We rent motion equipment to machine builders and test labs, who bolt it up, run it hard for a few weeks and send it back dirty.
We need a ready-to-mount linear module: a frame with a driven carriage, supplied without motor, for horizontal use.

1. Stroke of at least 330 mm between mechanical ends, and no more than 960 mm overall length.
2. Moves 20 kg at 2.5 m/s, with the load's centre of mass up to 150 mm above the carriage face.
3. Our gearmotors give 32 N m. That must become 980 N of thrust, before friction.
4. Hirers also press parts on the carriage: 8,500 N straight down, centred. The guide must last 5,000 km even under that load.
5. Motor side: shaft 18 h7, 43 mm long, standing out of a pilot 66 mm in diameter and 10 mm high, with four M6 threads at 84 x 39 mm.
6. Our bed clamps fit an 80 mm wide frame, with a groove 5.2 mm wide, 18 mm above the base, on both sides. Our magnetic limit switches slide into a groove of the same width.
7. Carriage face: eight M8 threads in two rows, 70 mm apart along and 60 mm across, no more than 115 mm above the bed.
8. No more than 15 kg, so that one person can lift it.
9. Hirers set limits wrongly. Running into either end at 0.8 m/s with 20 kg and full thrust must do no damage.
10. Works among dust, chips and splashes, at 5 to 40 °C.
11. Our depots replace seals and wipers, and make any adjustment that wear calls for, with hand tools and without taking the carriage off.
12. 3,000 a year, at no more than 600 euros each.

---

**What moves the carriage**

I start with speed and thrust. A ball screw of 20 mm lead would have to turn at 7,500 rpm for 2.5 m/s, so it loses. A linear motor would suit the speed, but its magnets collect chips and it breaks the cost aim. A toothed belt remains. To turn 32 N m into 980 N, the pitch radius can be at most 32 / 980 = 32.7 mm. With a 5 mm tooth pitch, 41 teeth give 205 mm a turn, a radius of 32.6 mm and 981 N; 42 teeth would give 957 N. At 2.5 m/s the shaft turns at 732 rpm.

I tension each strand to 1,000 N, so that the slack side stays tight at full thrust. A strand then carries at most 1,980 N. The belt is AT5, 46 mm wide, polyurethane with steel cords. It is open-ended, and each end lies in a toothed lock under the carriage. At 35 N per centimetre of width and tooth, 13 teeth hold 13 x 4.6 x 35 = 2,090 N; 12 would hold only 1,930 N. No screw passes through the belt, so all its cords carry.

**Fitting guide and belt under 115 mm**

The belt loop is 67 mm high over its backs. With a 30 mm guide on top and a 20 mm carriage plate, the stack is already 117 mm before any walls. So the rail goes inside the loop: the upper strand runs above the runner blocks, and the lower returns through a closed tunnel under the rail. The carriage face ends up 100 mm above the bed.

A standard runner block of size 20 is rated at 17.8 kN for 50 km, so one block under 8,500 N would last (17.8 / 8.5)³ x 50 km = 460 km. Two blocks take 4,250 N each and last 3,700 km. That falls short of 5,000 km, which they reach at up to 7,600 N in all. Each block must be rated at no less than 4.25 kN x ∛(5,000 / 50) = 19.73 kN. The cost aim keeps me from a larger guide, so I take two long blocks of the same size, rated at 21.1 kN. They last (21.1 / 4.25)³ x 50 km = 6,100 km, and still reach 5,000 km at 9,090 N in all, which leaves room for the weight of load and carriage. They cost more than standard blocks and have to stand closer together, which raises the tilting forces. The blocks stand 114 mm apart on one rail. When 980 N accelerates 20 kg and a carriage of about 2.6 kg, the load's share is 867 N. It acts 176 mm above the belt's pitch line, which makes 153 N m, or 1,340 N up and down at the blocks. Two rails would also resist a load that overhangs sideways, but the brief asks for none, and the cost aim decides for one rail.

**Keeping chips out**

Bellows would be cut by chips, and their packed folds add length. Instead, a 0.15 mm stainless strip lies on magnets over the frame's 40 mm opening. Ramps at the carriage's ends lift it 8 mm, through a flat channel in the carriage. The carriage therefore has a 39 mm neck that passes through the opening, with wings above it that carry the load face. With a plate bolted on, the wings are the carriage's weak section under the pressing load: 4,250 N a side at 10.5 mm from the neck, on a 6.9 mm thickness and the 144 mm left between the screw holes, gives 39 MPa. For 6063-T6 I count on 170 MPa.

The neck is too narrow to seat the blocks' screw heads. They sit below it on the wide saddle, and are reached from the load face through holes that soft plugs close.

**The frame and its mass**

The frame is extruded 6063. Its section is about 2,280 mm², so 654 mm weigh 4.0 kg. Steel would weigh about 11.7 kg and take the module past 15 kg. Extrusion gives the clamp and switch grooves, the belt tunnel and the screw channels without milling, and 3,000 a year pay for the die. Only the rail seat, the lips and the ends are machined. The pressing load has to cross hollows beside the rail. If I spread it over the blocks' 130 mm of steel, and let the 5.5 mm roof of the hollows take all of it, the stress is 32.6 N/mm x 9.25 mm / (5.5² / 6) = 60 MPa. The 7.3 mm floor under the nut slot is bent more. From the rail's seat, 7 mm off the middle, to the middle of the side wall, 33 mm off, that makes at most 32.6 x 26 / (7.3² / 6) = 95 MPa.

**The two heads**

The drive housing is a slice of hollow 6061 extrusion. Both bearing seats are bored in one pass, so that they line up. The pulley sits between two sealed 6005 bearings on a 42CrMo4 shaft. With 1,980 N in one strand and 1,000 N in the other, the more loaded bearing takes 1,600 N, against a rating of about 11 kN. In the 18 mm journal, 32 N m makes 28 MPa of torsion.

The idler sees up to 2 x 1,980 = 3,960 N. It turns on two 6004 bearings, and its axle has flats that slide in slots of the tension housing. Two M5 screws draw it outward against a steel bar, at 1,980 / 14.2 = 139 MPa each. They set both tension and tracking, and a key reaches them through two plugged holes in the end cover.

The underside of each housing stands clear of the bed, by 1 mm at the tension end and by at least 0.5 mm under the drive end's cover, so that the frame alone is clamped flat.

**Hitting the ends**

A stop in the middle would push on the belt locks. I put two 16 x 25 mm polyurethane buffers beside the rail at each end, and a yoke that leads their force into the carriage's side cheeks. I estimate 520 N/mm for a pair. At 0.8 m/s, 22.6 kg bring 7.2 J, and the thrust keeps pushing; the buffers then give 7.5 mm at 3.9 kN. Metal would meet only after 11 mm, where a rib under the carriage runs against the tension housing. A crash at 2.5 m/s brings 70 J, which these buffers can't take. Shock absorbers for that would cost length and money, so the switches have to brake a fast axis. Wrongly set, they won't. I ask the buyer whether his drives can cap the speed near the ends; that is open.

**Small pieces, bought parts, cables**

Side strips and glide bar are acetal profiles, sawn to length. Deflectors, caps and plugs are moulded. The sheet covers are laser-cut. Rail, blocks, belt, bearings, buffers and fasteners are bought. One grease nipple on the carriage's side feeds both blocks through ways inside the carriage. The module carries no cables or hoses; a middle groove in the frame takes a duct for the switch leads, and a magnet in each cheek trips the switches.

**Assembly and service**

Magnet strips and rail first, then the carriage with its blocks, then a yoke at each open end. The belt is threaded through the tunnel and both heads while these lie loose. The first lock is closed and screwed under the carriage, and the drive head goes on. The second lock can only be drawn up once the tension head is home and the idler slackened, which is the awkward step of the build. Tensioning, covers, deflectors, strip, felts and caps follow.

At the depot, a screwdriver levers off the caps and the felts lift out. The strip comes free at its two end clamps. A new belt means taking off both heads.

**Check against the brief**

1. Stroke 375 mm, length 864.5 mm over the end plugs: met.
2. Speed: the belt drive allows it at 732 rpm, and about 80 mm are needed to reach it. The tilt's 1,340 N is 6% of a block's rating: met. To be tested with the gearmotor.
3. Thrust 981 N before friction: met. I expect up to 2 N m of idle torque, which takes about 60 N.
4. Pressing load: 39 MPa in the carriage and at most 95 MPa in the frame, against 170 MPa: static strength met by calculation, with a plate on the M8 rows. The frame's fatigue has to be worked out. Guide life: met by calculation at steady speed, with 5,660 km at the full 8,500 N plus 222 N of weight; the share of full-thrust starts, with 1,340 N more, must still be added. A part pressed straight on the middle of the face, over the strip's channel, is to be calculated for the 6.9 mm roof, then tested. Life of belt and strip is to be tested.
5. Motor interface, with shaft 18 h7 x 43 mm, pilot 66 x 10 mm and four M6 at 84 x 39 mm: met.
6. Clamp and switch grooves, 5.2 mm wide, the lower 18 mm up, frame 80 mm wide: met. The field at the switch is an estimate, to be tested.
7. Carriage face at 100 mm, with the M8 pattern: met.
8. About 12 kg by estimate; to be weighed.
9. End crash: to be tested, as the buffers' stiffness is an estimate and the motor's inertia comes on top. The stop also tips the load: 2.6 kN x 204 mm / 114 mm = 4.7 kN at each block, for which the rail's screws must be checked.
10. Dirt: to be tested. At 40 °C the tightest case is the idler's bearing seat, which keeps only 0.0003 mm of its smallest interference, so running heat can free the ring. The same seat takes about 0.012 mm of the bearing's play, and 0.018 mm at its tightest. A normal 6004 may have only 0.005 mm, so the idler's bearings are of class C3, which starts at 0.013 mm. From 20 °C down to 5 °C the aluminium pulley closes on the steel ring by a further 42 mm x 15 K x 11.5 x 10⁻⁶ = 0.007 mm, which takes about 0.003 mm more of the play. C3 bearings at the lower limit may have none left even at 20 °C. The fit must change, perhaps to a looser one with retaining compound, and the idler is to be tested in the cold.
11. Service: met for felts, strip and belt tension; missed for the runner blocks' own seals, which need the carriage off. I see no cheap cure, as two of the four end seals face each other between the blocks, so I ask the buyer: may the depots take the carriage off for these seals alone? Release waits for the answer, as a no means finding another way to reach them.
12. Not costed; quotes are needed before release. The single rail, the extruded sections and the plain cut strip serve the aim.

Two more weak spots: the belt locks have only 6% in hand, and the caps hold by 0.6 mm beads that must also let go, so their grip needs a trial. A warm frame tightens the belt, and in a crash the motor's inertia pulls on it; if a sum puts both above the 6%, the locks need more teeth.

design.py (build123d, millimetres) builds the pieces and their assembly, and ends with product, the parts list, where each made piece names the folder of its shop programs. Its other words: bodies: what moves as one, the first standing still; joins: how the copies of a body hold; joints: a tree, each at 0 in the pose drawn; flexible: thin and springy; stops: copies that meet at the end of a range; couples: gears, screws, belts and cables; order: each copy with the way it comes from, and how far; show: about six seconds of the product at work; stands: false if it is held, hung or bolted down; mounted: what a wall, door or bench holds; bends: pressed aside as the other moves; in_place: wound, tied or threaded where it sits; carries: the load of its use; yearly: how many are made in a year; spec: the ratings, loads, sizes and flows of such a product; tools: tool points with their payload; tolerances: datums, sizes and fits that matter, by piece. Part 1 of 2:

FILE: design.py
"""Toothed-belt linear module, size 80: long threaded carriage, cover strip, one drive journal."""
import math

from build123d import *


# Screws: ISO metric coarse threads
PITCH = {3: 0.5, 4: 0.7, 5: 0.8, 6: 1, 8: 1.25}
CORE = {3: 2.5, 4: 3.3, 5: 4.2, 6: 5, 8: 6.8}
CLEAR = {3: 3.4, 4: 4.5, 5: 5.5}
CAP_HEAD = {3: (5.5, 2.5), 4: (7, 3), 5: (8.5, 4)}  # ISO 4762: head, key
SINK_D, SINK_HOLE = 6.72, 3.6  # ISO 10642 M3
BUTTON_HEAD = (7.6, 2.2, 2.5)  # ISO 7380 M4: head, height, key
DRILL_POINT = 118
LEAD_IN, EDGE_BREAK = 0.4, 0.3

# Frame
FRAME_L, FRAME_W = 654, 80
SHOULDER_Z, SHOULDER_R, CROWN_Z, CROWN_W = 78, 2, 81, 57
CLAMP_SLOT_Z, DUCT_SLOT_Z, SWITCH_SLOT_Z = 18, 42, 62.5
T_SLOT = (5.2, 1.8, 8.2, 4.8)  # mouth, lip, room, depth
DUCT_SLOT = (4.8, 1.3, 6.4, 2.8)
OPENING_W, LIP_Z = 40, 77.7
CHAMBER = [(27.5, 76.5, 2), (27.5, 66, 3), (31.5, 62, 3), (31.5, 57, 3), (33.5, 54, 3), (33.5, 35, 3)]
LEDGE_Z = CHAMBER[-1][1]
TUNNEL_W, TUNNEL_Z = 52, (4, 13.5)  # way of the returning belt
VOID_Y, VOID_Z = (11, 29.5), (17.5, 29.5)
NUT_SLOT = (8.2, 4.5, 14.2, 12.2)  # profile slot 8 under the rail
MAGNET_W, MAGNET_H = 2.5, 2
TIE_Y, TIE_Z, TIE_L, TIE_GRIP, TIE_BORE, TIE_THREAD = 33, (8.5, 70.5), 100, 90, 9, 13  # M5 screws of both housings
DOWEL_D, DOWEL_L, DOWEL_Z, DOWEL_DEEP = 4, 16, 28, 10
DOWEL_PRESS_D, DOWEL_SLIP_D = 3.98, 4.1  # in the frame, in the housings

# Ball rail, size 20
RAIL_L, RAIL_W, RAIL_H, RAIL_WAIST, RAIL_Z = 650, 20, 17.5, 14.6, 33
RAIL_PITCH, RAIL_SCREWS, RAIL_HOLE, RAIL_BORE, RAIL_SINK, RAIL_CAP_H = 60, 11, 6, 9.5, 8.5, 2.5
SEAT_PLAY = 0.5  # on the side away from the ledge
GUIDE_H, BLOCK_GAP, BLOCK_W, BLOCK_L, BLOCK_STEEL_L, BLOCK_THREAD = 30, 4.6, 44, 92.2, 65.2, 6  # long blocks
BLOCK_X, BLOCK_PITCH = 57, (50, 32)
PORT_X, PORT_D = 38.35, 9  # top grease port and its adapter, on the inner end cap
RAIL_SCREW_L, BLOCK_SCREW_L, BELT_SCREW_L = 20, 8, 10
NUT_X, NUT_W, NUT_H, NUT_EDGE, NUT_RIB, NUT_BALL = (-8, 14), 13.5, 6.4, 4, (7.8, 1.2), 3.5  # slot 8 nut, M5

# Belt and pulleys, AT5: 32 N m gives 980 N, so each strand is tensioned to 1,000 N
BELT_PITCH, BELT_W, BELT_BACK, TOOTH_H, TOOTH_TIP, TOOTH_FLANK = 5, 46, 1.5, 1.2, 2.5, 25
TEETH, PULLEY_D, GROOVE_PLAY = 41, 64, 0.15
AXIS_Z, BELT_TEETH = 41, 306

# Drive end
DRIVE_L, DRIVE_Z = 100, (2.5, 76)
POCKET_W, END_WALL, POCKET_R, WINDOW_Z = 54, 12, 4, (13, 62.5)
PILOT_D, PILOT_H = 66, 10
FAR_PILOT_H, FAR_HOLE_D = 3, 41
FLANGE_PITCH, FLANGE_THREAD = (84, 39), 9  # M6, motor flange
DRIVE_BEARING = (25, 32, 47, 12)  # 6005: bore, inner ring, outside, width
BALL_D = 6.35  # 6004 and 6005
NEAR_SEAT_Y, FAR_SEAT_Y = -43.5, 38.5  # outer faces of the bearings
SHIM = (37, 47, 0.5)  # DIN 988, under the circlip; chosen last, for 0.1 of end play
CIRCLIP_47 = dict(groove=49.5, t=1.75, lug=6.4, back=4.4, hole=2.5, gap=7.3)  # DIN 472
CLIP_PLAY = 0.1
JOURNAL_D, JOURNAL_L, JOURNAL_CHAMFER, JOURNAL_R = 18, 43, 1, 0.8  # h7, for a clamping coupling
PULLEY_BORE, PULLEY_PLAY, PULLEY_FACE, COLLAR_D, SHAFT_END_Y = 26, 0.02, 48, 31, 40.5
SEAT_TIGHT, RELIEF_W, RELIEF_DEEP = 0.01, 2, 0.3  # k5 bearing seats and their grinding reliefs
KEY_W, KEY_H, KEY_L, KEY_SHAFT, KEY_HUB, KEY_PLAY = 8, 7, 40, 4, 3.3, 0.02  # DIN 6885 A
RIM_D, RIM_T, RIM_SEAT_D, RIM_PLAY, RIM_FLAT_D, RIM_FLARE, RIM_R = 68.5, 1, 56, 0.2, 63, 15, 3  # flanges of both pulleys
STAKE_IN_D, STAKE_OUT_D, STAKE_H = 53, 57.5, 0.8  # lip that a roller spreads over the flange
DOVETAIL_Y, DOVETAIL_W, DOVETAIL_H, DOVETAIL_ANGLE = 29.4, 16, 1.8, 60  # outer corner and width of each groove's floor
DOVETAIL_PLAY, FOOT_H, FOOT_RELIEF = 0.04, 1.6, (1.2, 0.5)  # both flanks are milled
TOP_SCREW_X, TOP_SCREW_Y = -43.5, 8  # M3, hold the top cover; under the strip clamp
COVER_T, COVER_R, COVER_INSET, COVER_CHAMFER, COVER_EDGE = 2, 2, 1.5, 2, 1.5
COVER_SCREW_Y, COVER_SCREW_Z, COVER_SCREW_L, COVER_THREAD = 34, (16, 54), 8, 7.5

# Tension end
TENSION_L, TENSION_Z = 105, 1
ROOM_W, ROOM_Z = 54, (5, 76)
AXLE_SLOT_W, AXLE_FLATS, AXLE_PLAY = 74, 10, 0.3
IDLER_BEARING, IDLER_TIGHT = (20, 27, 42, 12), 0.025  # 6004; its outer ring turns under the load, so it sits tight
IDLER_SEAT_LIMITS = (-0.012, 0.004)  # 42 P6, from the seat's size as drawn
IDLER_GAP, AXLE_COLLAR_D, IDLER_SHOULDER_D = 22, 24, 37
CIRCLIP_20 = dict(groove=19, t=1.2, lug=4, back=2.6, hole=2, gap=3.6)  # DIN 471
TENSION_Y, TENSION_SCREW_L, TENSION_THREAD = 31.5, 50, 22  # ISO 4762 M5; its plain shank stays out of the axle over the whole take-up
BAR_L, BAR_H, BAR_T, BAR_R, BAR_DEEP, RECESS_PLAY = 74, 18, 6, 4.5, 17, 0.35  # thrust bar
PLATE_L, PLATE_H, PLATE_T, PLATE_Z, PLATE_SINK = 70, 26, 6, 45, 1  # buffer plate, sunk below the joint's face
PLATE_SCREW_AT, PLATE_SCREW_L, PLATE_THREAD = (30.3, 53.5), 12, 7.5
END_COVER = [(31, 1.5, 2), (31, 23, 2), (38, 27, 2), (38, 54, 2), (31, 59, 2), (31, 65, 2), (25, 80, 2)]
END_SCREW_Y, END_SCREW_PITCH, END_PLUG_D = 31, 25, 6

# Buffers, a pair beside the rail at each end: about 520 N/mm, so 2 mm at 980 N, and 31 J in the 11 mm before anything hard meets
BUFFER_D, BUFFER_L, BUFFER_BASE, BUFFER_STUD, BUFFER_Y, BUFFER_Z = 16, 25, 2, 8, 21.5, 46  # M5 stud
YOKE_L, YOKE_WEB, YOKE_Z, YOKE_GAP = 25, 10, (36, 61), 1  # leads the buffers' force into the carriage's cheeks
YOKE_SCREW_AT, YOKE_SCREW_L, YOKE_THREAD = (26.3, 56), 30, 6.5

# Cover strip and its clamps
STRIP_W, STRIP_T = 45, 0.15
LIFT, LIFT_ANGLE, LIFT_R, LIFT_START = 8, 20, 40, 3  # the strip's way through the carriage
CLAMP_L, CLAMP_W, CLAMP_T, CLAMP_R = 28, 56, 5, 1
CLAMP_X, CLAMP_PITCH, CLAMP_SCREW_L = (-410, 416), (14, 46), 10
STRIP_PAST, STRIP_END_W = 12, 42.5  # each end, this far either way of its clamp's middle, slides between the screws until it is clamped
BLANK_SCREW_L, BLANK_SINK = 3, 0.2  # M3 set screws close the top cover's spare threads
GLIDE_W, GLIDE_Z, GLIDE_GROOVE, GLIDE_PLAY = 6, 90.5, (3, 5, 1.6), 0.15  # keeps the strip off the channel's roof; mouth, floor, depth

# Carriage
CARRIAGE_X = 32
CARRIAGE_L, CARRIAGE_W, TOP_Z = 260, 78, 100
LOAD_PITCH, LOAD_THREAD = (70, 60), 10  # M8
PLUG_D, PLUG_H, PLUG_WALL = 10.5, 6, 1.2
PLUG_BARB, PLUG_GROOVE_D, PLUG_GROOVE_W, PLUG_PLAY = 0.35, 11.5, 2, 0.2
NECK_W, WING_Z = 39, 81.6
HEAD_Z = 66  # the runner blocks' screws bear on the wide saddle below the neck
CHANNEL_W, CHANNEL_Z = 47, (88.5, 91.5)
CHEEK_Y, CHEEK_Z, STEP_X = (23, 30.5), (40, 61.5), 90  # cheeks beside the runner blocks; they and the neck end at the step
DATUM_Z, PUSH_SCREW_Z, PUSH_SCREW_L = 56, 58.5, 8  # an M4 set screw pushes each block against the milled reference edge
SIDE_T, SIDE_Z, SIDE_HOOK, SIDE_PLAY = 1.6, (78.6, 98), 1, 0.3  # side strips
RIB_W, RIB_Z = 2, 80.2  # rib that the side strip hooks round
TONGUE_W, TONGUE_Z = 1, (83.5, 85)  # carries the side strip clear of the frame
NIPPLE_Z, NIPPLE_BORE, NIPPLE_SINK, NIPPLE_D, NIPPLE_L, NIPPLE_DEEP, NIPPLE_TIGHT = 86, 7, 1.5, 4, 5, 7.5, 0.055  # DIN 3405 A, on the far side
GREASE_D, GALLERY_Z, RISER_Z, GALLERY_PLUG_L, GALLERY_THREAD = 3, 69, 86, 5, 8
ORING, ORING_SEAT = (3, 1.5), (6.2, 1.2)
SWITCH_MAGNET, SWITCH_MAGNET_Z = (6, 3), 57.5  # in each cheek, 10 from a switch in the upper slot
GRIP_X, GRIP_Y = 112, 9

# Belt locks: 13 teeth at 35 N a centimetre hold 2,100 N, and a strand carries 1,980 N at most; no hole cuts the belt
GRIP_TEETH, GRIP_SQUEEZE, GRIP_WAY_W, GRIP_W, GRIP_PLAY = 13, 0.1, 46.6, 47.8, 0.2
LOCK_W, LOCK_Z, LOCK_WING_Z, LOCK_HUMP_W, LOCK_PLAY, LOCK_CHAMFER = 52.8, (63.5, 81), (75.6, 77.2), 38, 0.5, 5
LOCK_SCREW_X, LOCK_SCREW_PITCH, LOCK_SCREW_Z, LOCK_SCREW_L, LOCK_THREAD = 97, 16, 68, 8, 7  # four M3 a side
HOOK_X, HOOK_H, BELT_HEAD_Z, BELT_SCREW_HOLE = (123, 128), 1.5, 85, 4.3  # cross rib of the carriage that takes the belt's pull
NOSE_Z, NOSE_ROOM_Z, NOSE_ROOM_L = 77, 77.6, 33  # the lock's nose runs in under the housings' roofs

# Carriage ends, from the carriage's end face
CAP_L, CAP_W, CAP_Z, CAP_SLOPE, CAP_TAPER, CAP_R, CAP_WALL = 50, 77.5, (79.5, 97), 2, 0.6, 3, 2
DRAFT, MOULD_R = 1, 0.8
BEAD_X, BEAD_CATCH, BEAD_LAND, BEAD_RELEASE, CAP_PLAY = (8, 36), 0.6, 0.4, 30, 0.25
PRY_L, PRY_H = 6, 1.5  # screwdriver notch in each skirt
DEFLECTOR_TOP, DEFLECTOR_WALL, DEFLECTOR_BACK, ROOT_R = 92.5, 2, 3, 1
DEFLECTOR_SCREW_Y, DEFLECTOR_SCREW_Z, DEFLECTOR_SCREW_L, DEFLECTOR_THREAD = 29.6, 88.5, 10, 8.5
RAMP_L, TIE_BAR_H = 24, 2.4
SHOE_X, SHOE_RISE, SHOE_H, SHOE_R = (31, 36), 1, 3, 20  # lays the strip down ahead of the felt
FELT_X, FELT_T, FELT_W, FELT_H, FELT_R = 41, 4, 46, 14, 0.5
CAP_RIB_W, CAP_RIB_T, CAP_RIB_Z, CAP_STOP_L = 40, 1.2, 90, 6

# Sizes that follow
HALF_L, HALF_W = FRAME_L / 2, FRAME_W / 2
DRIVE_X = -HALF_L - DRIVE_L / 2
LEAD = TEETH * BELT_PITCH
BELT_L, BELT_END_X = BELT_TEETH * BELT_PITCH, STEP_X + LOCK_PLAY
LOCK_X = (BELT_END_X, BELT_END_X + GRIP_TEETH * BELT_PITCH)
CENTRES = (BELT_L - LEAD) / 2 + BELT_END_X
IDLER_X = DRIVE_X + CENTRES
END_X = HALF_L + TENSION_L
PULLEY_L = PULLEY_FACE + 2 * (RIM_T + STAKE_H)
COLLAR_Y = (NEAR_SEAT_Y + DRIVE_BEARING[3], -PULLEY_L / 2)
HUB_Y, CIRCLIP_Y = FAR_SEAT_Y - DRIVE_BEARING[3], NEAR_SEAT_Y - SHIM[2]
BLOCK_TOP = RAIL_Z + GUIDE_H
PITCH_R = LEAD / (2 * math.pi)
LAND_Z = AXIS_Z + PULLEY_D / 2
BELT_TOP = LAND_Z + BELT_BACK
MESH = [(CARRIAGE_X + e * (BELT_END_X + BELT_PITCH / 2) - x) % BELT_PITCH / PITCH_R for e, x in ((-1, DRIVE_X), (1, IDLER_X))]  # first tooth past the top of each pulley
BODY_Y = CARRIAGE_W / 2 - SIDE_T
DEFLECTOR_W = CAP_W - 2 * (CAP_WALL + CAP_PLAY)
NOTCH_Z = SWITCH_SLOT_Z + T_SLOT[0] / 2
AXLE_L, AXLE_ROUND_L = AXLE_SLOT_W - 2 * AXLE_PLAY, ROOM_W - 2 * AXLE_PLAY
REACH = HALF_L - BUFFER_L - STEP_X - YOKE_L
TRAVEL = (-REACH - CARRIAGE_X, REACH + PLATE_SINK - CARRIAGE_X)
TURN = [mm * 360 / LEAD for mm in TRAVEL]
SIDES = (-1, 1)
TIES = [(s * TIE_Y, z) for z in TIE_Z for s in SIDES]
DOWELS = [(s * TIE_Y, DOWEL_Z) for s in SIDES]
COVER_SCREWS = [(s * COVER_SCREW_Y, z) for z in COVER_SCREW_Z for s in SIDES]
END_SCREWS = [(s * END_SCREW_Y, AXIS_Z + k * END_SCREW_PITCH / 2) for k in SIDES for s in SIDES]
PLATE_SCREWS = [(s * PLATE_SCREW_AT[0], PLATE_SCREW_AT[1]) for s in SIDES]
YOKE_SCREWS = [(s * YOKE_SCREW_AT[0], YOKE_SCREW_AT[1]) for s in SIDES]
BUFFERS = [(s * BUFFER_Y, BUFFER_Z) for s in SIDES]
TOP_SCREWS = [(TOP_SCREW_X, s * TOP_SCREW_Y) for s in SIDES]
LOCK_SCREWS = [(LOCK_SCREW_X + k * LOCK_SCREW_PITCH, s) for s in SIDES for k in range(4)]
FLANGE_HOLES = [(i * FLANGE_PITCH[0] / 2, k * FLANGE_PITCH[1] / 2) for i in SIDES for k in SIDES]
CLAMP_HOLES = [(i * CLAMP_PITCH[0] / 2, s * CLAMP_PITCH[1] / 2) for i in SIDES for s in SIDES]
RAIL_XS = [(k - (RAIL_SCREWS - 1) / 2) * RAIL_PITCH for k in range(RAIL_SCREWS)]
BLOCK_HOLES = [(k * BLOCK_PITCH[0] / 2, s * BLOCK_PITCH[1] / 2) for k in SIDES for s in SIDES]
BLOCK_SCREWS = [(e * BLOCK_X + x, y) for e in SIDES for x, y in BLOCK_HOLES]
GRIP_SCREWS = [(e * GRIP_X, s * GRIP_Y) for e in SIDES for s in SIDES]
LOAD_HOLES = [((k - 1.5) * LOAD_PITCH[0], s * LOAD_PITCH[1] / 2) for k in range(4) for s in SIDES]
UP = (Align.CENTER, Align.CENTER, Align.MIN)
DOWN = (Align.CENTER, Align.CENTER, Align.MAX)


def tan(degrees):
    return math.tan(math.radians(degrees))


def outline(corners):
    """A face through corners (u, v) or (u, v, radius)."""
    with BuildSketch() as face:
        with BuildLine():
            Polyline(*[c[:2] for c in corners], close=True)
        make_face()
        for radius in sorted({c[2] for c in corners if len(c) > 2}):
            spots = [c[:2] for c in corners if c[2:] == (radius,)]
            fillet([v for v in face.vertices() if any(math.dist((v.X, v.Y), s) < 1e-6 for s in spots)], radius)
    return face.sketch


def both_sides(half):
    return half + [(-c[0], *c[1:]) for c in reversed(half)]


def window(across, high, radius):
    return [(across[i], high[k], radius) for i, k in ((0, 0), (1, 0), (1, 1), (0, 1))]


def facing(point, normal):
    """A place on a face, with z out of the face."""
    return Plane(point, z_dir=normal).location


def turned(profile):
    """A round body from corners (radius, z)."""
    with BuildPart() as body:
        with BuildSketch(Plane.XZ):
            add(outline(profile))
        revolve(axis=Axis.Z)
    return body.part


def drill_depth(thread, depth):
    return depth + 2 * PITCH[thread]


def drilled(d, depth):
    """The room of a blind hole with its drill point."""
    return turned([(0, 0), (0, -depth - d / 2 / tan(DRILL_POINT / 2)), (d / 2, -depth), (d / 2, 0)])


def tapped(thread, depth):
    """The room of a blind thread and of its core hole."""
    with BuildPart() as hole:
        add(drilled(CORE[thread], drill_depth(thread, depth)))
        Cylinder(thread / 2, depth, align=DOWN)
    return hole.part


def lead_in(d, size=LEAD_IN):
    return turned([(0, 0), (0, -size), (d / 2, -size), (d / 2 + size, 0)])


def countersunk(through):
    return turned([(0, 0), (0, -through), (SINK_HOLE / 2, -through), (SINK_HOLE / 2, (SINK_HOLE - SINK_D) / 2), (SINK_D / 2, 0)])


# ---- Frame

def side_slot(z, mouth, lip, room, depth):
    lower = [(HALF_W, -mouth / 2), (HALF_W - lip, -mouth / 2), (HALF_W - lip, -room / 2), (HALF_W - depth, -room / 2)]
    return [(y, z + h, 0.4) for y, h in lower] + [(y, z - h, 0.4) for y, h in reversed(lower)]


def crown(edge):
    """Shoulder and crown, alike on frame and housings, so that the caps run over all three."""
    return [(HALF_W, SHOULDER_Z, edge), (CROWN_W / 2, SHOULDER_Z, 1), (CROWN_W / 2, CROWN_Z, 0.5)]


def frame_section(stock=0):
    """Outline and voids of the extrusion; stock lies on the rail's seat and on the lips, which are milled in line with it."""
    lip, neck, nut = OPENING_W / 2, NUT_SLOT[0] / 2, NUT_SLOT[2] / 2
    roof, floor = RAIL_Z - NUT_SLOT[1], RAIL_Z - NUT_SLOT[3]
    wall = [(HALF_W, 0, 1), *side_slot(CLAMP_SLOT_Z, *T_SLOT), *side_slot(DUCT_SLOT_Z, *DUCT_SLOT), *side_slot(SWITCH_SLOT_Z, *T_SLOT), *crown(SHOULDER_R),
            (lip + MAGNET_W - stock, CROWN_Z), (lip + MAGNET_W - stock, CROWN_Z - MAGNET_H + stock), (lip - stock, CROWN_Z - MAGNET_H + stock), (lip - stock, LIP_Z), *CHAMBER]
    seat = [(RAIL_W / 2 - stock, LEDGE_Z), (RAIL_W / 2 - stock, RAIL_Z + stock), (neck, RAIL_Z + stock), (neck, roof), (nut, roof, 0.3), (nut, floor, 2)]
    voids = [window((-TUNNEL_W / 2, TUNNEL_W / 2), TUNNEL_Z, 2), *[window(sorted(s * y for y in VOID_Y), VOID_Z, 3) for s in SIDES]]
    return both_sides(wall + seat), voids


def make_frame():
    rim, voids = frame_section()
    with BuildPart() as frame:
        with BuildSketch(Plane.YZ):
            add(outline(rim))
            for void in voids:
                add(outline(void), mode=Mode.SUBTRACT)
            with Locations(*TIES):  # screw channels
                Circle(CORE[5] / 2, mode=Mode.SUBTRACT)
        extrude(amount=HALF_L, both=True)
        with Locations((0, SEAT_PLAY / 2, RAIL_Z)):  # milled seat; the rail lies against its near ledge
            Box(FRAME_L, RAIL_W + SEAT_PLAY, LEDGE_Z - RAIL_Z, align=UP, mode=Mode.SUBTRACT)
        with Locations(*[facing((e * HALF_L, y, z), (e, 0, 0)) for e in SIDES for y, z in TIES]):
            Hole(5 / 2, TIE_THREAD)
        with Locations(*[facing((e * HALF_L, y, z), (e, 0, 0)) for e in SIDES for y, z in DOWELS]):
            add(drilled(DOWEL_PRESS_D, DOWEL_L / 2), mode=Mode.SUBTRACT)
            add(lead_in(DOWEL_D), mode=Mode.SUBTRACT)
    return frame.part


def strip_way():
    """The strip's underside from the carriage's end face outward: length of the straight slope between its two curves, and how far out it lands."""
    a = math.radians(LIFT_ANGLE)
    outer = LIFT_R + STRIP_T
    slant = (LIFT - (LIFT_R + outer) * (1 - math.cos(a))) / math.sin(a)
    landing = LIFT_START + (LIFT_R + outer) * math.sin(a) + slant * math.cos(a)
    return slant, landing


def strip_curves(above):
    """The two arcs of a line that lies so far above the strip's underside, each by three points."""
    turns = [math.radians(LIFT_ANGLE * k / 2) for k in range(3)]
    crest, trough, landing = LIFT_R + above, LIFT_R + STRIP_T - above, strip_way()[1]
    return ([(LIFT_START + crest * math.sin(t), CROWN_Z + LIFT - LIFT_R + crest * math.cos(t)) for t in turns],
            [(landing - trough * math.sin(t), CROWN_Z + LIFT_R + STRIP_T - trough * math.cos(t)) for t in reversed(turns)])


def strip_plan(clamps):
    """The strip from above, with a narrow end under each clamp."""
    (a, b), wide, narrow = clamps, STRIP_W / 2, STRIP_END_W / 2
    edge = [(a - STRIP_PAST, narrow), (a + STRIP_PAST, narrow, 1), (a + STRIP_PAST, wide), (b - STRIP_PAST, wide), (b - STRIP_PAST, narrow, 1), (b + STRIP_PAST, narrow)]
    return outline([(c[0], -c[1], *c[2:]) for c in edge] + edge[::-1])


def make_cover_strip():
    """Flat spring strip, drawn as it is sprung through the carriage: the lifted length travels along it."""
    with BuildPart() as strip:
        with BuildSketch(Plane.XZ):
            with BuildLine():
                for e, clamp in zip(SIDES, CLAMP_X):
                    end = clamp + e * STRIP_PAST
                    Line((end, CROWN_Z), (end, CROWN_Z + STRIP_T))
                    for above in (0, STRIP_T):
                        crest, trough = [[(CARRIAGE_X + e * (CARRIAGE_L / 2 + x), z) for x, z in arc] for arc in strip_curves(above)]
                        Line((CARRIAGE_X, crest[0][1]), crest[0])
                        ThreePointArc(*crest)
                        Line(crest[2], trough[0])
                        ThreePointArc(*trough)
                        Line(trough[2], (end, CROWN_Z + above))
            make_face()
        extrude(amount=STRIP_W / 2, both=True)
        extrude(strip_plan(CLAMP_X), amount=TOP_Z, dir=(0, 0, 1), mode=Mode.INTERSECT)
    return strip.part


def make_strip_clamp():
    with BuildPart() as clamp:
        with BuildSketch(Plane.XZ):
            RectangleRounded(CLAMP_L, CLAMP_T, CLAMP_R, align=(Align.CENTER, Align.MIN))
        extrude(amount=CLAMP_W / 2, both=True)
        with Locations(*[(x, y, CLAMP_T) for x, y in CLAMP_HOLES]):
            add(countersunk(CLAMP_T), mode=Mode.SUBTRACT)
    return clamp.part


# ---- Drive end: x = 0 at the shaft

def drive_pocket():
    x = DRIVE_L / 2 - END_WALL
    return window((-x, x), (-POCKET_W / 2, POCKET_W / 2), POCKET_R)


def make_drive_housing():
    low, high = DRIVE_Z
    seat = DRIVE_BEARING[2]
    near, far = facing((0, -HALF_W, AXIS_Z), (0, -1, 0)), facing((0, HALF_W, AXIS_Z), (0, 1, 0))
    with BuildPart() as housing:
        with BuildSketch(Plane.XY.offset(low)):
            Rectangle(DRIVE_L, FRAME_W)
            add(outline(drive_pocket()), mode=Mode.SUBTRACT)
        extrude(amount=high - low)
        for place, tall in ((near, PILOT_H), (far, FAR_PILOT_H)):  # pilots for the motor flange
            with Locations(place):
                add(turned([(0, 0), (PILOT_D / 2, 0), (PILOT_D / 2, tall - LEAD_IN), (PILOT_D / 2 - LEAD_IN, tall), (0, tall)]))
        with BuildSketch(Plane.YZ):  # belt windows; the upper one lets the belt lock in
            for edge, z in zip(DRIVE_Z, WINDOW_Z):
                add(outline(both_sides([(POCKET_W / 2, min(edge, z)), (POCKET_W / 2, max(edge, z))])))
        extrude(amount=DRIVE_L / 2, mode=Mode.SUBTRACT)
        with BuildSketch(Plane.YZ):  # dovetails of the top cover
            with Locations(*[(s * (DOVETAIL_Y - DOVETAIL_W / 2), high - DOVETAIL_H / 2) for s in SIDES]):
                Trapezoid(DOVETAIL_W, DOVETAIL_H, DOVETAIL_ANGLE)
        extrude(amount=DRIVE_L / 2, both=True, mode=Mode.SUBTRACT)
        chamfer(housing.edges().filter_by(Axis.Y).group_by(Axis.X)[0].group_by(Axis.Z)[0], COVER_CHAMFER)  # clears the cover's bend
        flanges = housing.faces().filter_by(Plane.XZ).filter_by(lambda f: math.isclose(abs(f.center().Y), HALF_W))
        chamfer([edge for face in flanges for edge in face.outer_wire().edges()], EDGE_BREAK)
        with Locations(facing((0, FAR_SEAT_Y, AXIS_Z), (0, -1, 0))):  # both bearing seats, in line
            Cylinder(seat / 2, DRIVE_L, align=UP, mode=Mode.SUBTRACT)
            Hole(FAR_HOLE_D / 2)
        with Locations(facing((0, CIRCLIP_Y, AXIS_Z), (0, -1, 0))):
            Cylinder(CIRCLIP_47["groove"] / 2, CIRCLIP_47["t"] + CLIP_PLAY, align=UP, mode=Mode.SUBTRACT)
        with Locations(near * Pos(Z=PILOT_H), facing((0, POCKET_W / 2, AXIS_Z), (0, -1, 0))):
            add(lead_in(seat), mode=Mode.SUBTRACT)
        with Locations(far * Pos(Z=FAR_PILOT_H)):
            add(lead_in(FAR_HOLE_D), mode=Mode.SUBTRACT)
        with Locations(*[facing((x, s * HALF_W, AXIS_Z + z), (0, s, 0)) for s in SIDES for x, z in FLANGE_HOLES]):
            add(tapped(6, FLANGE_THREAD), mode=Mode.SUBTRACT)
            add(lead_in(6, EDGE_BREAK), mode=Mode.SUBTRACT)
        with Locations(*[facing((-DRIVE_L / 2, y, z), (-1, 0, 0)) for y, z in TIES]):
            CounterBoreHole(CLEAR[5] / 2, TIE_BORE / 2, DRIVE_L - TIE_GRIP)
        with Locations(*[facing((-DRIVE_L / 2, y, z), (-1, 0, 0)) for y, z in COVER_SCREWS]):
            add(tapped(3, COVER_THREAD), mode=Mode.SUBTRACT)
        with Locations(*[facing((DRIVE_L / 2, y, z), (1, 0, 0)) for y, z in DOWELS]):
            add(drilled(DOWEL_SLIP_D, DOWEL_DEEP), mode=Mode.SUBTRACT)
            add(lead_in(DOWEL_D), mode=Mode.SUBTRACT)
        with Locations(*[facing((DRIVE_L / 2, y, z), (1, 0, 0)) for y, z in BUFFERS]):
            Hole(5 / 2, END_WALL + 1)
        with Locations(*[(x, y, high) for x, y in TOP_SCREWS]):
            add(tapped(3, COVER_THREAD), mode=Mode.SUBTRACT)
    return housing.part


def top_cover_section(stock=0):
    """Stock lies on the flanks of the two feet; a relief at each root clears the housing's sharp edge."""
    under, root, (wide, deep) = DRIVE_Z[1], DOVETAIL_Y - DOVETAIL_H / tan(DOVETAIL_ANGLE) - DOVETAIL_PLAY, FOOT_RELIEF
    foot = [(POCKET_W / 2, under), (POCKET_W / 2, under - FOOT_H, 0.4), (root + stock + FOOT_H / tan(DOVETAIL_ANGLE), under - FOOT_H)]
    if stock:
        foot.append((root + stock, under))
    relief = [(root, under), (root, under + deep, 0.4), (root + wide, under + deep, 0.4), (root + wide, under)]
    return both_sides([*foot, *relief, (HALF_W, under), *crown(COVER_EDGE)])


def top_cover_holes():
    """Four spare threads at the frame's end, then the four of the strip clamp."""
    return [(e * (CLAMP_X[0] - DRIVE_X) + x, y) for e in SIDES for x, y in CLAMP_HOLES]


def make_top_cover():
    with BuildPart() as cover:
        with BuildSketch(Plane.YZ):
            add(outline(top_cover_section()))
        extrude(amount=DRIVE_L / 2, both=True)
        with BuildSketch(Plane.XY.offset(DRIVE_Z[1])):  # room for the belt lock's nose
            with Locations((DRIVE_L / 2, 0)):
                RectangleRounded(2 * NOSE_ROOM_L, POCKET_W, BAR_R)
        extrude(amount=NOSE_ROOM_Z - DRIVE_Z[1], mode=Mode.SUBTRACT)
        with Locations(*[(x, y, CROWN_Z) for x, y in top_cover_holes()]):
            Hole(3 / 2)
        with Locations(*[(x, y, CROWN_Z) for x, y in TOP_SCREWS]):
            add(countersunk(CROWN_Z - DRIVE_Z[1]), mode=Mode.SUBTRACT)
    return cover.part


def make_drive_cover():
    """Closes the housing's end and, with its long leg, the underside; x = 0 on the housing's end."""
    under = DRIVE_Z[0]
    knee = under + COVER_R
    with BuildPart() as cover:
        with BuildSketch(Plane.YZ):
            add(outline(both_sides([(HALF_W, knee), *crown(COVER_EDGE)])))
        extrude(amount=-COVER_T)
        with BuildSketch(Plane.XZ):  # the bend
            with Locations((COVER_R, knee)):
                Circle(COVER_R + COVER_T)
                Circle(COVER_R, mode=Mode.SUBTRACT)
                Rectangle(COVER_R + COVER_T, COVER_R + COVER_T, align=Align.MAX, mode=Mode.INTERSECT)
        extrude(amount=HALF_W, both=True)
        with BuildSketch(Plane((0, 0, under), x_dir=(0, 1, 0), z_dir=(0, 0, -1))):
            add(outline(both_sides([(HALF_W, COVER_R), *drive_cover_leg()])))
        extrude(amount=COVER_T)
        with Locations(*[facing((-COVER_T, y, z), (-1, 0, 0)) for y, z in COVER_SCREWS]):
            add(countersunk(COVER_T), mode=Mode.SUBTRACT)
    return cover.part


def drive_cover_leg():
    """Half the leg's outline, (y, x)."""
    return [(HALF_W, 2 * COVER_R), (HALF_W - COVER_INSET, 4 * COVER_R), (HALF_W - COVER_INSET, DRIVE_L - 0.5, 2)]


def shaft_profile():
    """(radius, y) from each end to the collar: journal and near seat; far seat and pulley seat."""
    root, c = -HALF_W - PILOT_H, LEAD_IN
    journal, seat, hub = JOURNAL_D / 2, (DRIVE_BEARING[0] + SEAT_TIGHT) / 2, (PULLEY_BORE - PULLEY_PLAY) / 2
    near = [(journal - JOURNAL_CHAMFER, root - JOURNAL_L), (journal, root - JOURNAL_L + JOURNAL_CHAMFER), (journal, root, JOURNAL_R), (seat - c, root), (seat, root + c),
            (seat, COLLAR_Y[0]), (COLLAR_D / 2, COLLAR_Y[0])]
    far = [(seat - c, SHAFT_END_Y), (seat, SHAFT_END_Y - c), (seat, PULLEY_L / 2 - 0.5), (hub, PULLEY_L / 2 - 2), (hub, COLLAR_Y[1]), (COLLAR_D / 2, COLLAR_Y[1])]
    return near, far


def make_drive_shaft():
    near, far = shaft_profile()
    with BuildPart() as shaft:
        with BuildSketch(Plane.XZ):
            add(outline([(0, near[0][1]), *near, *reversed(far), (0, SHAFT_END_Y)]))
            with Locations(*[(half[-2][0], half[-2][1] + s * RELIEF_W / 2) for s, half in zip(SIDES, (near, far))]):
                Rectangle(2 * RELIEF_DEEP, RELIEF_W, mode=Mode.SUBTRACT)
        revolve(axis=Axis.Z)
        with BuildSketch(Plane.YZ.offset(PULLEY_BORE / 2 - KEY_SHAFT)):
            SlotOverall(KEY_L, KEY_W, rotation=90)
        extrude(amount=KEY_H, mode=Mode.SUBTRACT)
    return shaft.part


def toothed_disc():
    """AT5 pulley section, with a groove on +x. The belt's tooth tips bear on the grooves' floors."""
    root, foot = PULLEY_D / 2 - TOOTH_H, (TOOTH_TIP + GROOVE_PLAY) / 2
    flare = TOOTH_H * tan(TOOTH_FLANK)
    with BuildSketch() as disc:
        Circle(PULLEY_D / 2)
        with PolarLocations(root, TEETH):
            Polygon((-TOOTH_H, flare - foot), (TOOTH_H, -foot - flare), (TOOTH_H, foot + flare), (-TOOTH_H, foot - flare), align=None, mode=Mode.SUBTRACT)
        Circle(root)
    return disc.sketch


def pulley_body(staked):
    """Teeth and flange seats of both pulleys. A roller sinks a groove in each face and spreads its metal over the flange."""
    groove = math.sqrt(STAKE_IN_D ** 2 + STAKE_OUT_D ** 2 - RIM_SEAT_D ** 2)
    with BuildPart() as body:
        extrude(toothed_disc(), amount=PULLEY_FACE / 2, both=True)
        Cylinder(RIM_SEAT_D / 2, PULLEY_L)
        if staked:
            with Locations(*[facing((0, 0, s * PULLEY_L / 2), (0, 0, s)) for s in SIDES]):
                Cylinder(STAKE_OUT_D / 2, STAKE_H, align=DOWN)
                Cylinder(groove / 2, STAKE_H, align=DOWN, mode=Mode.SUBTRACT)
                Cylinder(STAKE_IN_D / 2, STAKE_H, align=DOWN)
    return body.part


def make_drive_pulley(staked=True):
    with BuildPart() as pulley:
        add(pulley_body(staked))
        Cylinder(COLLAR_D / 2, HUB_Y, align=UP)  # the hub bears on the far bearing's inner ring
        Hole(PULLEY_BORE / 2)
        with Locations(facing((0, 0, -PULLEY_L / 2), (0, 0, -1)), Pos(Z=HUB_Y)):
            add(lead_in(PULLEY_BORE, 2 * LEAD_IN), mode=Mode.SUBTRACT)
        Box(PULLEY_BORE / 2 + KEY_HUB, KEY_W + KEY_PLAY, 2 * HUB_Y, align=(Align.MIN, Align.CENTER, Align.CENTER), mode=Mode.SUBTRACT)
    return pulley.part


def flange_faces(inner, past=0):
    """(radius, z) of the face toward the belt and of the back: flat from inner, then flared away from the belt, and so far past the rim."""
    a, knee = math.radians(RIM_FLARE), RIM_FLAT_D / 2
    run = RIM_D / 2 + past - knee
    front = [(inner, 0), (knee, 0, RIM_R + RIM_T), (knee + run, run * math.tan(a))]
    back = [(inner, RIM_T), (knee - RIM_T * math.tan(a / 2), RIM_T, RIM_R), (knee + run, run * math.tan(a) + RIM_T / math.cos(a))]
    return front, back


def make_pulley_flange():
    front, back = flange_faces((RIM_SEAT_D + RIM_PLAY) / 2)
    with BuildPart() as flange:
        with BuildSketch(Plane.XZ):
            add(outline(front + back[::-1]))
        revolve(axis=Axis.Z)
    return flange.part


# ---- Tension end: x = 0 at the frame's end

def tension_section():
    rim = both_sides([(HALF_W, TENSION_Z, 1), *side_slot(CLAMP_SLOT_Z, *T_SLOT), *side_slot(SWITCH_SLOT_Z, *T_SLOT), *crown(SHOULDER_R)])
    y, slot = ROOM_W / 2, (AXLE_FLATS + AXLE_PLAY) / 2
    room = both_sides([(y, ROOM_Z[0], 1.5), (y, AXIS_Z - slot, 0.4), (AXLE_SLOT_W / 2, AXIS_Z - slot, 0.4), (AXLE_SLOT_W / 2, AXIS_Z + slot, 0.4), (y, AXIS_Z + slot, 0.4), (y, ROOM_Z[1], 0.4)])
    return rim, room


def make_tension_housing():
    rim, room = tension_section()
    with BuildPart() as housing:
        with BuildSketch(Plane.YZ):
            add(outline(rim))
            add(outline(room), mode=Mode.SUBTRACT)
            with Locations(*TIES):
                Circle(CLEAR[5] / 2, mode=Mode.SUBTRACT)
        extrude(amount=TENSION_L)
        with BuildSketch(Plane.YZ.offset(TIE_GRIP)):  # seats of the screw heads: notches above, counterbores below
            add(outline(window((CROWN_W / 2, FRAME_W), (NOTCH_Z, TOP_Z), BAR_R)))
            with Locations((TIE_Y, TIE_Z[0])):
                Circle(TIE_BORE / 2)
            mirror(about=Plane.YZ)
        extrude(amount=TENSION_L - TIE_GRIP, mode=Mode.SUBTRACT)
        with BuildSketch(Plane.YZ.offset(TENSION_L)):  # recess of the thrust bar
            with Locations((0, AXIS_Z)):
                RectangleRounded(BAR_L + 2 * RECESS_PLAY, BAR_H + 2 * RECESS_PLAY, BAR_R)
        extrude(amount=-BAR_DEEP, mode=Mode.SUBTRACT)
        with BuildSketch(Plane.YZ):  # recess of the buffer plate
            with Locations((0, PLATE_Z)):
                RectangleRounded(PLATE_L + 2 * RECESS_PLAY, PLATE_H + 2 * RECESS_PLAY, BAR_R)
        extrude(amount=PLATE_SINK + PLATE_T, mode=Mode.SUBTRACT)
        with BuildSketch(Plane.YZ):  # room for the belt lock's nose
            add(outline(window((-ROOM_W / 2, ROOM_W / 2), (LOCK_Z[0], NOSE_ROOM_Z), BAR_R)))
        extrude(amount=NOSE_ROOM_L, mode=Mode.SUBTRACT)
        ends = housing.faces().filter_by(Plane.YZ).sort_by(Axis.X)
        chamfer(ends[0].outer_wire().edges() + ends[-1].outer_wire().edges(), EDGE_BREAK)
        with Locations(*[facing((PLATE_SINK + PLATE_T, y, z), (-1, 0, 0)) for y, z in PLATE_SCREWS]):
            add(tapped(3, PLATE_THREAD), mode=Mode.SUBTRACT)
        with Locations(*[facing((TENSION_L, y, z), (1, 0, 0)) for y, z in END_SCREWS]):
            add(tapped(3, COVER_THREAD), mode=Mode.SUBTRACT)
        with Locations(*[facing((0, y, z), (-1, 0, 0)) for y, z in DOWELS]):
            add(drilled(DOWEL_SLIP_D, DOWEL_DEEP), mode=Mode.SUBTRACT)
            add(lead_in(DOWEL_D), mode=Mode.SUBTRACT)
        with Locations(*[(CLAMP_X[1] - HALF_L + x, y, CROWN_Z) for x, y in CLAMP_HOLES]):
            Hole(3 / 2, CROWN_Z - ROOM_Z[1])
    return housing.part


def make_end_cover():
    with BuildPart() as cover:
        extrude(outline(both_sides(END_COVER)), amount=COVER_T)
        with Locations(*[(y, z, COVER_T) for y, z in END_SCREWS]):
            add(countersunk(COVER_T), mode=Mode.SUBTRACT)
        with Locations(*[(s * TENSION_Y, AXIS_Z) for s in SIDES]):  # a key reaches the tension screws here
            Hole(END_PLUG_D / 2)
    return cover.part


def make_thrust_bar():
    with BuildPart() as bar:
        with BuildSketch():
            RectangleRounded(BAR_L, BAR_H, BAR_R)
        extrude(amount=BAR_T)
        with GridLocations(2 * TENSION_Y, 0, 2, 1):
            Hole(CLEAR[5] / 2)
    return bar.part


def make_buffer_plate():
    with BuildPart() as plate:
        with BuildSketch():
            RectangleRounded(PLATE_L, PLATE_H, BAR_R)
        extrude(amount=PLATE_T)
        with Locations(*[(y, z - PLATE_Z, PLATE_T) for y, z in PLATE_SCREWS]):
            add(countersunk(PLATE_T), mode=Mode.SUBTRACT)
        with Locations(*[(y, z - PLATE_Z) for y, z in BUFFERS]):
            Hole(5 / 2)
    return plate.part


def make_idler_pulley(staked=True):
    seat = IDLER_BEARING[2] - IDLER_TIGHT
    with BuildPart() as pulley:
        add(pulley_body(staked))
        Hole(IDLER_SHOULDER_D / 2)
        with Locations(*[facing((0, 0, s * PULLEY_L / 2), (0, 0, s)) for s in SIDES]):  # each bearing is pressed in from its own side, up to the shoulder
            Hole(seat / 2, (PULLEY_L - IDLER_GAP) / 2)
            add(lead_in(seat), mode=Mode.SUBTRACT)
    return pulley.part


def make_idler_axle():
    seat, width = IDLER_BEARING[0], IDLER_BEARING[3]
    with BuildPart() as axle:
        Cylinder(seat / 2, AXLE_L)
        chamfer(axle.edges().filter_by(GeomType.CIRCLE), 2 * LEAD_IN)
        Cylinder(AXLE_COLLAR_D / 2, IDLER_GAP)
        for s in SIDES:
            with BuildSketch(Plane.XY.offset(s * (IDLER_GAP / 2 + width))):  # circlip groove
                Circle(seat / 2)
                Circle(CIRCLIP_20["groove"] / 2, mode=Mode.SUBTRACT)
            extrude(amount=s * (CIRCLIP_20["t"] + CLIP_PLAY), mode=Mode.SUBTRACT)
            with BuildSketch(Plane.XY.offset(s * AXLE_ROUND_L / 2)):  # flats that slide in the housing
                Circle(seat)
                Rectangle(2 * seat, AXLE_FLATS, mode=Mode.SUBTRACT)
            extrude(amount=s * seat, mode=Mode.SUBTRACT)
        with Locations(*[facing((0, 0, s * TENSION_Y), (1, 0, 0)) for s in SIDES]):
            Hole(5 / 2)
    return axle.part


# ---- Carriage: x = 0 in its middle

def tongue(play=0):
    tip = BODY_Y - TONGUE_W - play
    return [(BODY_Y, TONGUE_Z[0]), (tip, TONGUE_Z[0], 0.4), (tip, TONGUE_Z[1] + play, 0.4), (BODY_Y, TONGUE_Z[1] + play)]


def glide_dovetail(play=0):
    mouth, floor, deep = GLIDE_GROOVE
    return [(mouth / 2 - play, CHANNEL_Z[1]), (floor / 2 - 2 * play, CHANNEL_Z[1] + deep - play, 0.4)]


def carriage_section(stock=0):
    """Outline and strip channel of the extrusion; stock lies on the load face, the block seats and the edges beside them."""
    edge, lip, datum = CARRIAGE_W / 2, SIDE_Z[1] + SIDE_PLAY, BLOCK_W / 2 - stock
    (inner, outer), (low, high) = CHEEK_Y, CHEEK_Z
    cheek = [(datum, BLOCK_TOP - stock), (datum, DATUM_Z), (inner, DATUM_Z, 0.4), (inner, low, 1), (outer, low, 1), (outer, high, 1), (NECK_W / 2, high + outer - NECK_W / 2, 2)]
    rim = both_sides([*cheek, (NECK_W / 2, WING_Z, 0.5), (BODY_Y - RIB_W, WING_Z, 0.4), (BODY_Y - RIB_W, RIB_Z, 0.4), (BODY_Y, RIB_Z, 0.4),
                      *tongue(SIDE_PLAY), (BODY_Y, lip + SIDE_HOOK, 0.4), (edge, lip), (edge, TOP_Z + stock)])
    return rim, both_sides([*[(CHANNEL_W / 2, z, 0.8) for z in CHANNEL_Z], *glide_dovetail()])


def make_carriage():
    rim, channel = carriage_section()
    half = CARRIAGE_L / 2
    with BuildPart() as carriage:
        with BuildSketch(Plane.YZ):
            add(outline(rim))
            add(outline(channel), mode=Mode.SUBTRACT)
            with Locations((0, GALLERY_Z)):  # grease gallery
                Circle(CORE[5] / 2, mode=Mode.SUBTRACT)
        extrude(amount=half, both=True)
        chamfer(carriage.faces().sort_by(Axis.Z)[-1].edges(), LEAD_IN)
        with Locations((0, SEAT_PLAY / 2, BLOCK_TOP)):  # milled seat; the blocks lie against its near edge, as the rail does in the frame
            Box(CARRIAGE_L, BLOCK_W + SEAT_PLAY, GUIDE_H, align=DOWN, mode=Mode.SUBTRACT)
        with BuildSketch(Plane.XZ):  # steps for the belt locks, each with the rib that its holder pulls against
            seat, tip = LOCK_Z[1], LOCK_Z[1] - HOOK_H
            add(outline([(STEP_X, CHEEK_Z[0]), (half, CHEEK_Z[0]), (half, WING_Z), (HOOK_X[1], WING_Z), (HOOK_X[1], tip), (HOOK_X[0], tip), (HOOK_X[0], seat), (STEP_X, seat)]))
            mirror(about=Plane.YZ)
        extrude(amount=CHEEK_Y[1], both=True, mode=Mode.SUBTRACT)
        for screws, hole, head in ((BLOCK_SCREWS, CLEAR[5], HEAD_Z), (GRIP_SCREWS, BELT_SCREW_HOLE, BELT_HEAD_Z)):  # the heads lie under the strip; the deep counterbores open through the neck's sides
            with Locations(*[(x, y, TOP_Z) for x, y in screws]):
                CounterBoreHole(hole / 2, TIE_BORE / 2, TOP_Z - head)
        with Locations(*[(x, y, TOP_Z) for x, y in BLOCK_SCREWS + GRIP_SCREWS]):  # the plugs stop on a step above it
            Hole(PLUG_D / 2, PLUG_H)
            with Locations((0, 0, -PLUG_H)):
                Cylinder(PLUG_GROOVE_D / 2, PLUG_GROOVE_W, align=UP, mode=Mode.SUBTRACT)
        with Locations(*[(x, y, TOP_Z) for x, y in LOAD_HOLES]):
            add(tapped(8, LOAD_THREAD), mode=Mode.SUBTRACT)
            add(lead_in(8, EDGE_BREAK), mode=Mode.SUBTRACT)
        with Locations(*[facing((e * half, s * DEFLECTOR_SCREW_Y, DEFLECTOR_SCREW_Z), (e, 0, 0)) for e in SIDES for s in SIDES]):
            add(tapped(3, DEFLECTOR_THREAD), mode=Mode.SUBTRACT)
        with Locations(facing((0, BODY_Y, NIPPLE_Z), (0, 1, 0))):  # the nipple's seat, and the cross hole to the riser
            Hole(NIPPLE_BORE / 2, NIPPLE_SINK)
            add(drilled(NIPPLE_D, NIPPLE_DEEP), mode=Mode.SUBTRACT)
            Hole(GREASE_D / 2, BODY_Y)
        with Locations(facing((0, 0, BLOCK_TOP), (0, 0, -1))):  # riser from the cross hole to the gallery
            add(drilled(CORE[5], RISER_Z - BLOCK_TOP), mode=Mode.SUBTRACT)
        with Locations(*gallery_mouths()):
            Cylinder(5 / 2, GALLERY_THREAD, align=DOWN, mode=Mode.SUBTRACT)
        with Locations(*[facing((e * (BLOCK_X - PORT_X), 0, BLOCK_TOP), (0, 0, -1)) for e in SIDES]):  # outlets to the runner blocks
            Hole(ORING_SEAT[0] / 2, ORING_SEAT[1])
            Hole(GREASE_D / 2, GALLERY_Z - BLOCK_TOP)
        with Locations(*[facing((0, s * CHEEK_Y[1], SWITCH_MAGNET_Z), (0, s, 0)) for s in SIDES]):
            Hole((SWITCH_MAGNET[0] + 0.2) / 2, SWITCH_MAGNET[1])
        with Locations(*[facing((e * BLOCK_X, CHEEK_Y[1], PUSH_SCREW_Z), (0, 1, 0)) for e in SIDES]):
            Hole(4 / 2, CHEEK_Y[1] - BLOCK_W / 2)
        with Locations(*[facing((e * STEP_X, y, z), (e, 0, 0)) for e in SIDES for y, z in YOKE_SCREWS]):
            add(tapped(3, YOKE_THREAD), mode=Mode.SUBTRACT)
    return carriage.part


def gallery_mouths():
    return [*[facing((e * STEP_X, 0, GALLERY_Z), (e, 0, 0)) for e in SIDES], facing((0, 0, BLOCK_TOP), (0, 0, -1))]


def side_strip_section():
    """Hangs on its tongue, hooks round the carriage's rib below and stands behind its lip above."""
    edge, floor = CARRIAGE_W / 2, RIB_Z - SIDE_PLAY
    hook, hook_top = BODY_Y - RIB_W - SIDE_PLAY, WING_Z - SIDE_PLAY
    return [(hook - SIDE_T, SIDE_Z[0], 0.8), (edge, SIDE_Z[0], 0.4), (edge, SIDE_Z[1]), (BODY_Y, SIDE_Z[1] + SIDE_HOOK, 0.4), *reversed(tongue()), (BODY_Y, floor, 0.4),
            (hook, floor, 0.4), (hook, hook_top, 0.4), (hook - SIDE_T, hook_top, 0.4)]


def make_side_strip():
    with BuildPart() as strip:
        with BuildSketch(Plane.YZ):
            add(outline(side_strip_section()))
        extrude(amount=CARRIAGE_L / 2, both=True)
    return strip.part


def make_far_side_strip():  # opens the way to the grease nipple
    with BuildPart() as strip:
        add(make_side_strip())
        with Locations(facing((0, BODY_Y, NIPPLE_Z), (0, 1, 0))):
            Hole(NIPPLE_BORE / 2, SIDE_T)
    return strip.part


def glide_section():
    return both_sides([(GLIDE_W / 2, GLIDE_Z, 0.5), (GLIDE_W / 2, CHANNEL_Z[1]), *glide_dovetail(GLIDE_PLAY)])


def make_glide_bar():
    """The strip bows up against it; both ends are sawn at 45 degrees, to lead the strip in."""
    with BuildPart() as bar:
        with BuildSketch(Plane.YZ):
            add(outline(glide_section()))
        extrude(amount=CARRIAGE_L / 2, both=True)
        for e in SIDES:
            split(bisect_by=Plane((e * CARRIAGE_L / 2, 0, CHANNEL_Z[1] + GLIDE_GROOVE[2]), z_dir=(-e, 0, 1)))
    return bar.part


def make_stop_yoke():
    """Reaches round the runner block's end and over the rail."""
    with BuildPart() as yoke:
        with BuildSketch(Plane.XY.offset(YOKE_Z[0])):
            with Locations((STEP_X, 0)):
                Rectangle(YOKE_L, 2 * CHEEK_Y[1], align=(Align.MIN, Align.CENTER))
                Rectangle(YOKE_L - YOKE_WEB, 2 * CHEEK_Y[0], align=(Align.MIN, Align.CENTER), mode=Mode.SUBTRACT)
        extrude(amount=YOKE_Z[1] - YOKE_Z[0])
        with Locations((STEP_X + YOKE_L / 2, 0, RAIL_Z)):
            Box(YOKE_L, RAIL_W + 2 * YOKE_GAP, RAIL_H + YOKE_GAP, align=UP, mode=Mode.SUBTRACT)
        with Locations(*[facing((STEP_X + YOKE_L, y, z), (1, 0, 0)) for y, z in YOKE_SCREWS]):
            add(countersunk(YOKE_L), mode=Mode.SUBTRACT)
    return yoke.part

def belt_holder_section(stock=0):
    """A channel that backs the belt's whole width; the clamp's crests stop on its two ledges. Stock lies inside it and on top."""
    way, plate, roof, ledge = GRIP_WAY_W / 2 - stock, (GRIP_W + GRIP_PLAY) / 2 - stock, BELT_TOP - GRIP_SQUEEZE - stock, LAND_Z - stock
    return both_sides([(way, roof), (way, ledge), (plate, ledge), (plate, LOCK_Z[0]), (LOCK_W / 2, LOCK_Z[0], 0.4), (LOCK_W / 2, LOCK_WING_Z[0], 1.5),
                       (LOCK_HUMP_W / 2, LOCK_WING_Z[1], 0.5), (LOCK_HUMP_W / 2, LOCK_Z[1] + stock)])


def make_belt_holder():
    (back, nose), (low, high) = LOCK_X, LOCK_Z
    with BuildPart() as holder:
        with BuildSketch(Plane.YZ.offset(back)):
            add(outline(belt_holder_section()))
        extrude(amount=nose - back)
        chamfer(holder.edges().filter_by(Axis.X).group_by(Axis.Z)[0].sort_by(Axis.Y)[1:3], LEAD_IN)
        with Locations((HOOK_X[0], 0, NOSE_Z)):  # the hump's end bears on the carriage's rib
            Box(nose - back, LOCK_W, high - NOSE_Z, align=(Align.MIN, Align.CENTER, Align.MIN), mode=Mode.SUBTRACT)
        split(bisect_by=Plane((nose - LOCK_CHAMFER, 0, low), z_dir=(-1, 0, 1)))  # clears the pulley's flanges
        with Locations(*[(GRIP_X, s * GRIP_Y, high) for s in SIDES]):
            Hole(4 / 2)
        with Locations(*[facing((x, s * LOCK_W / 2, LOCK_SCREW_Z), (0, s, 0)) for x, s in LOCK_SCREWS]):
            add(countersunk(LOCK_SCREW_L), mode=Mode.SUBTRACT)
    return holder.part


def belt_clamp_section():
    """(x, z) of the toothed plate; its grooves are deeper than the belt's teeth by the squeeze."""
    (back, nose), low = LOCK_X, LOCK_Z[0]
    foot, deep = TOOTH_TIP / 2, TOOTH_H + GRIP_SQUEEZE
    mouth = foot + deep * tan(TOOTH_FLANK)
    middles = [nose - (k + 0.5) * BELT_PITCH for k in range(GRIP_TEETH)]
    grooves = [(x + u, LAND_Z - down) for x in middles for u, down in ((mouth, 0), (foot, deep), (-foot, deep), (-mouth, 0))]
    return [(back, low, 1.5), (nose - LOCK_CHAMFER, low, 1), (nose, low + LOCK_CHAMFER, 1), (nose, LAND_Z), *grooves, (back, LAND_Z)]


def make_belt_clamp():
    with BuildPart() as clamp:
        with BuildSketch(Plane.XZ):
            add(outline(belt_clamp_section()))
        extrude(amount=GRIP_W / 2, both=True)
        with Locations(*[facing((x, s * GRIP_W / 2, LOCK_SCREW_Z), (0, s, 0)) for x, s in LOCK_SCREWS]):
            add(tapped(3, LOCK_THREAD), mode=Mode.SUBTRACT)
    return clamp.part


def make_carriage_plug():
    """Its barb snaps into a groove at the foot of the seat."""
    r, inner, barb = PLUG_D / 2, PLUG_D / 2 - PLUG_WALL, PLUG_GROOVE_W - PLUG_PLAY - PLUG_H
    with BuildPart() as plug:
        with BuildSketch(Plane.XZ):
            add(outline([(0, 0), (0, -PLUG_WALL), (inner - PLUG_H * tan(DRAFT), -PLUG_WALL, 0.5), (inner, -PLUG_H), (r - PLUG_PLAY, -PLUG_H), (r + PLUG_BARB, barb), (r, barb), (r + barb * tan(DRAFT), 0)]))
        revolve(axis=Axis.Z)
    return plug.part


# ---- Carriage ends: x = 0 on the carriage's end face

def drafted(x, y, z, taper=DRAFT, radius=0):
    """A block that narrows upward, or widens with a negative taper; x, y and z each from and to."""
    with BuildPart() as block:
        with BuildSketch(Plane.XY.offset(z[0])):
            with Locations((x[0], y[0])):
                Rectangle(x[1] - x[0], y[1] - y[0], align=Align.MIN)
        grow = -(z[1] - z[0]) * tan(taper)
        with BuildSketch(Plane.XY.offset(z[1])):
            with Locations((x[0] - grow, y[0] - grow)):
                Rectangle(x[1] - x[0] + 2 * grow, y[1] - y[0] + 2 * grow, align=Align.MIN)
        loft(ruled=True)
        if radius:
            fillet(block.edges().group_by(Axis.Z)[1], radius)
    return block.part


def under_strip(below):
    """The room under a line that follows the strip, so far below it, down to the deflector's underside."""
    crest = strip_curves(-below)[0]
    toe = (crest[2][0] + (crest[2][1] - WING_Z) / tan(LIFT_ANGLE), WING_Z)
    with BuildPart() as room:
        with BuildSketch(Plane.XZ):
            with BuildLine():
                Polyline(crest[0], (0, crest[0][1]), (0, WING_Z), toe, crest[2])
                ThreePointArc(*crest)
            make_face()
        extrude(amount=CHANNEL_W / 2 + DEFLECTOR_WALL / 2, both=True)
    return room.part


def ramp_hollows():
    """Three pockets core the ramp out from below."""
    wide = (CHANNEL_W - 2 * DEFLECTOR_WALL) / 3
    with BuildPart() as hollows:
        with GridLocations(0, wide + DEFLECTOR_WALL, 1, 3):
            add(drafted((DEFLECTOR_WALL, RAMP_L - 2 * DEFLECTOR_WALL), (-wide / 2, wide / 2), (WING_Z, DEFLECTOR_TOP), radius=1.5 * ROOT_R))
        add(under_strip(DEFLECTOR_WALL), mode=Mode.INTERSECT)
        roofs = hollows.faces().filter_by(lambda face: face.normal_at().Z > 0.5)
        walls = (hollows.faces() - roofs).edges()
        fillet([edge for edge in roofs.edges() if edge in walls], ROOT_R)
    return hollows.part
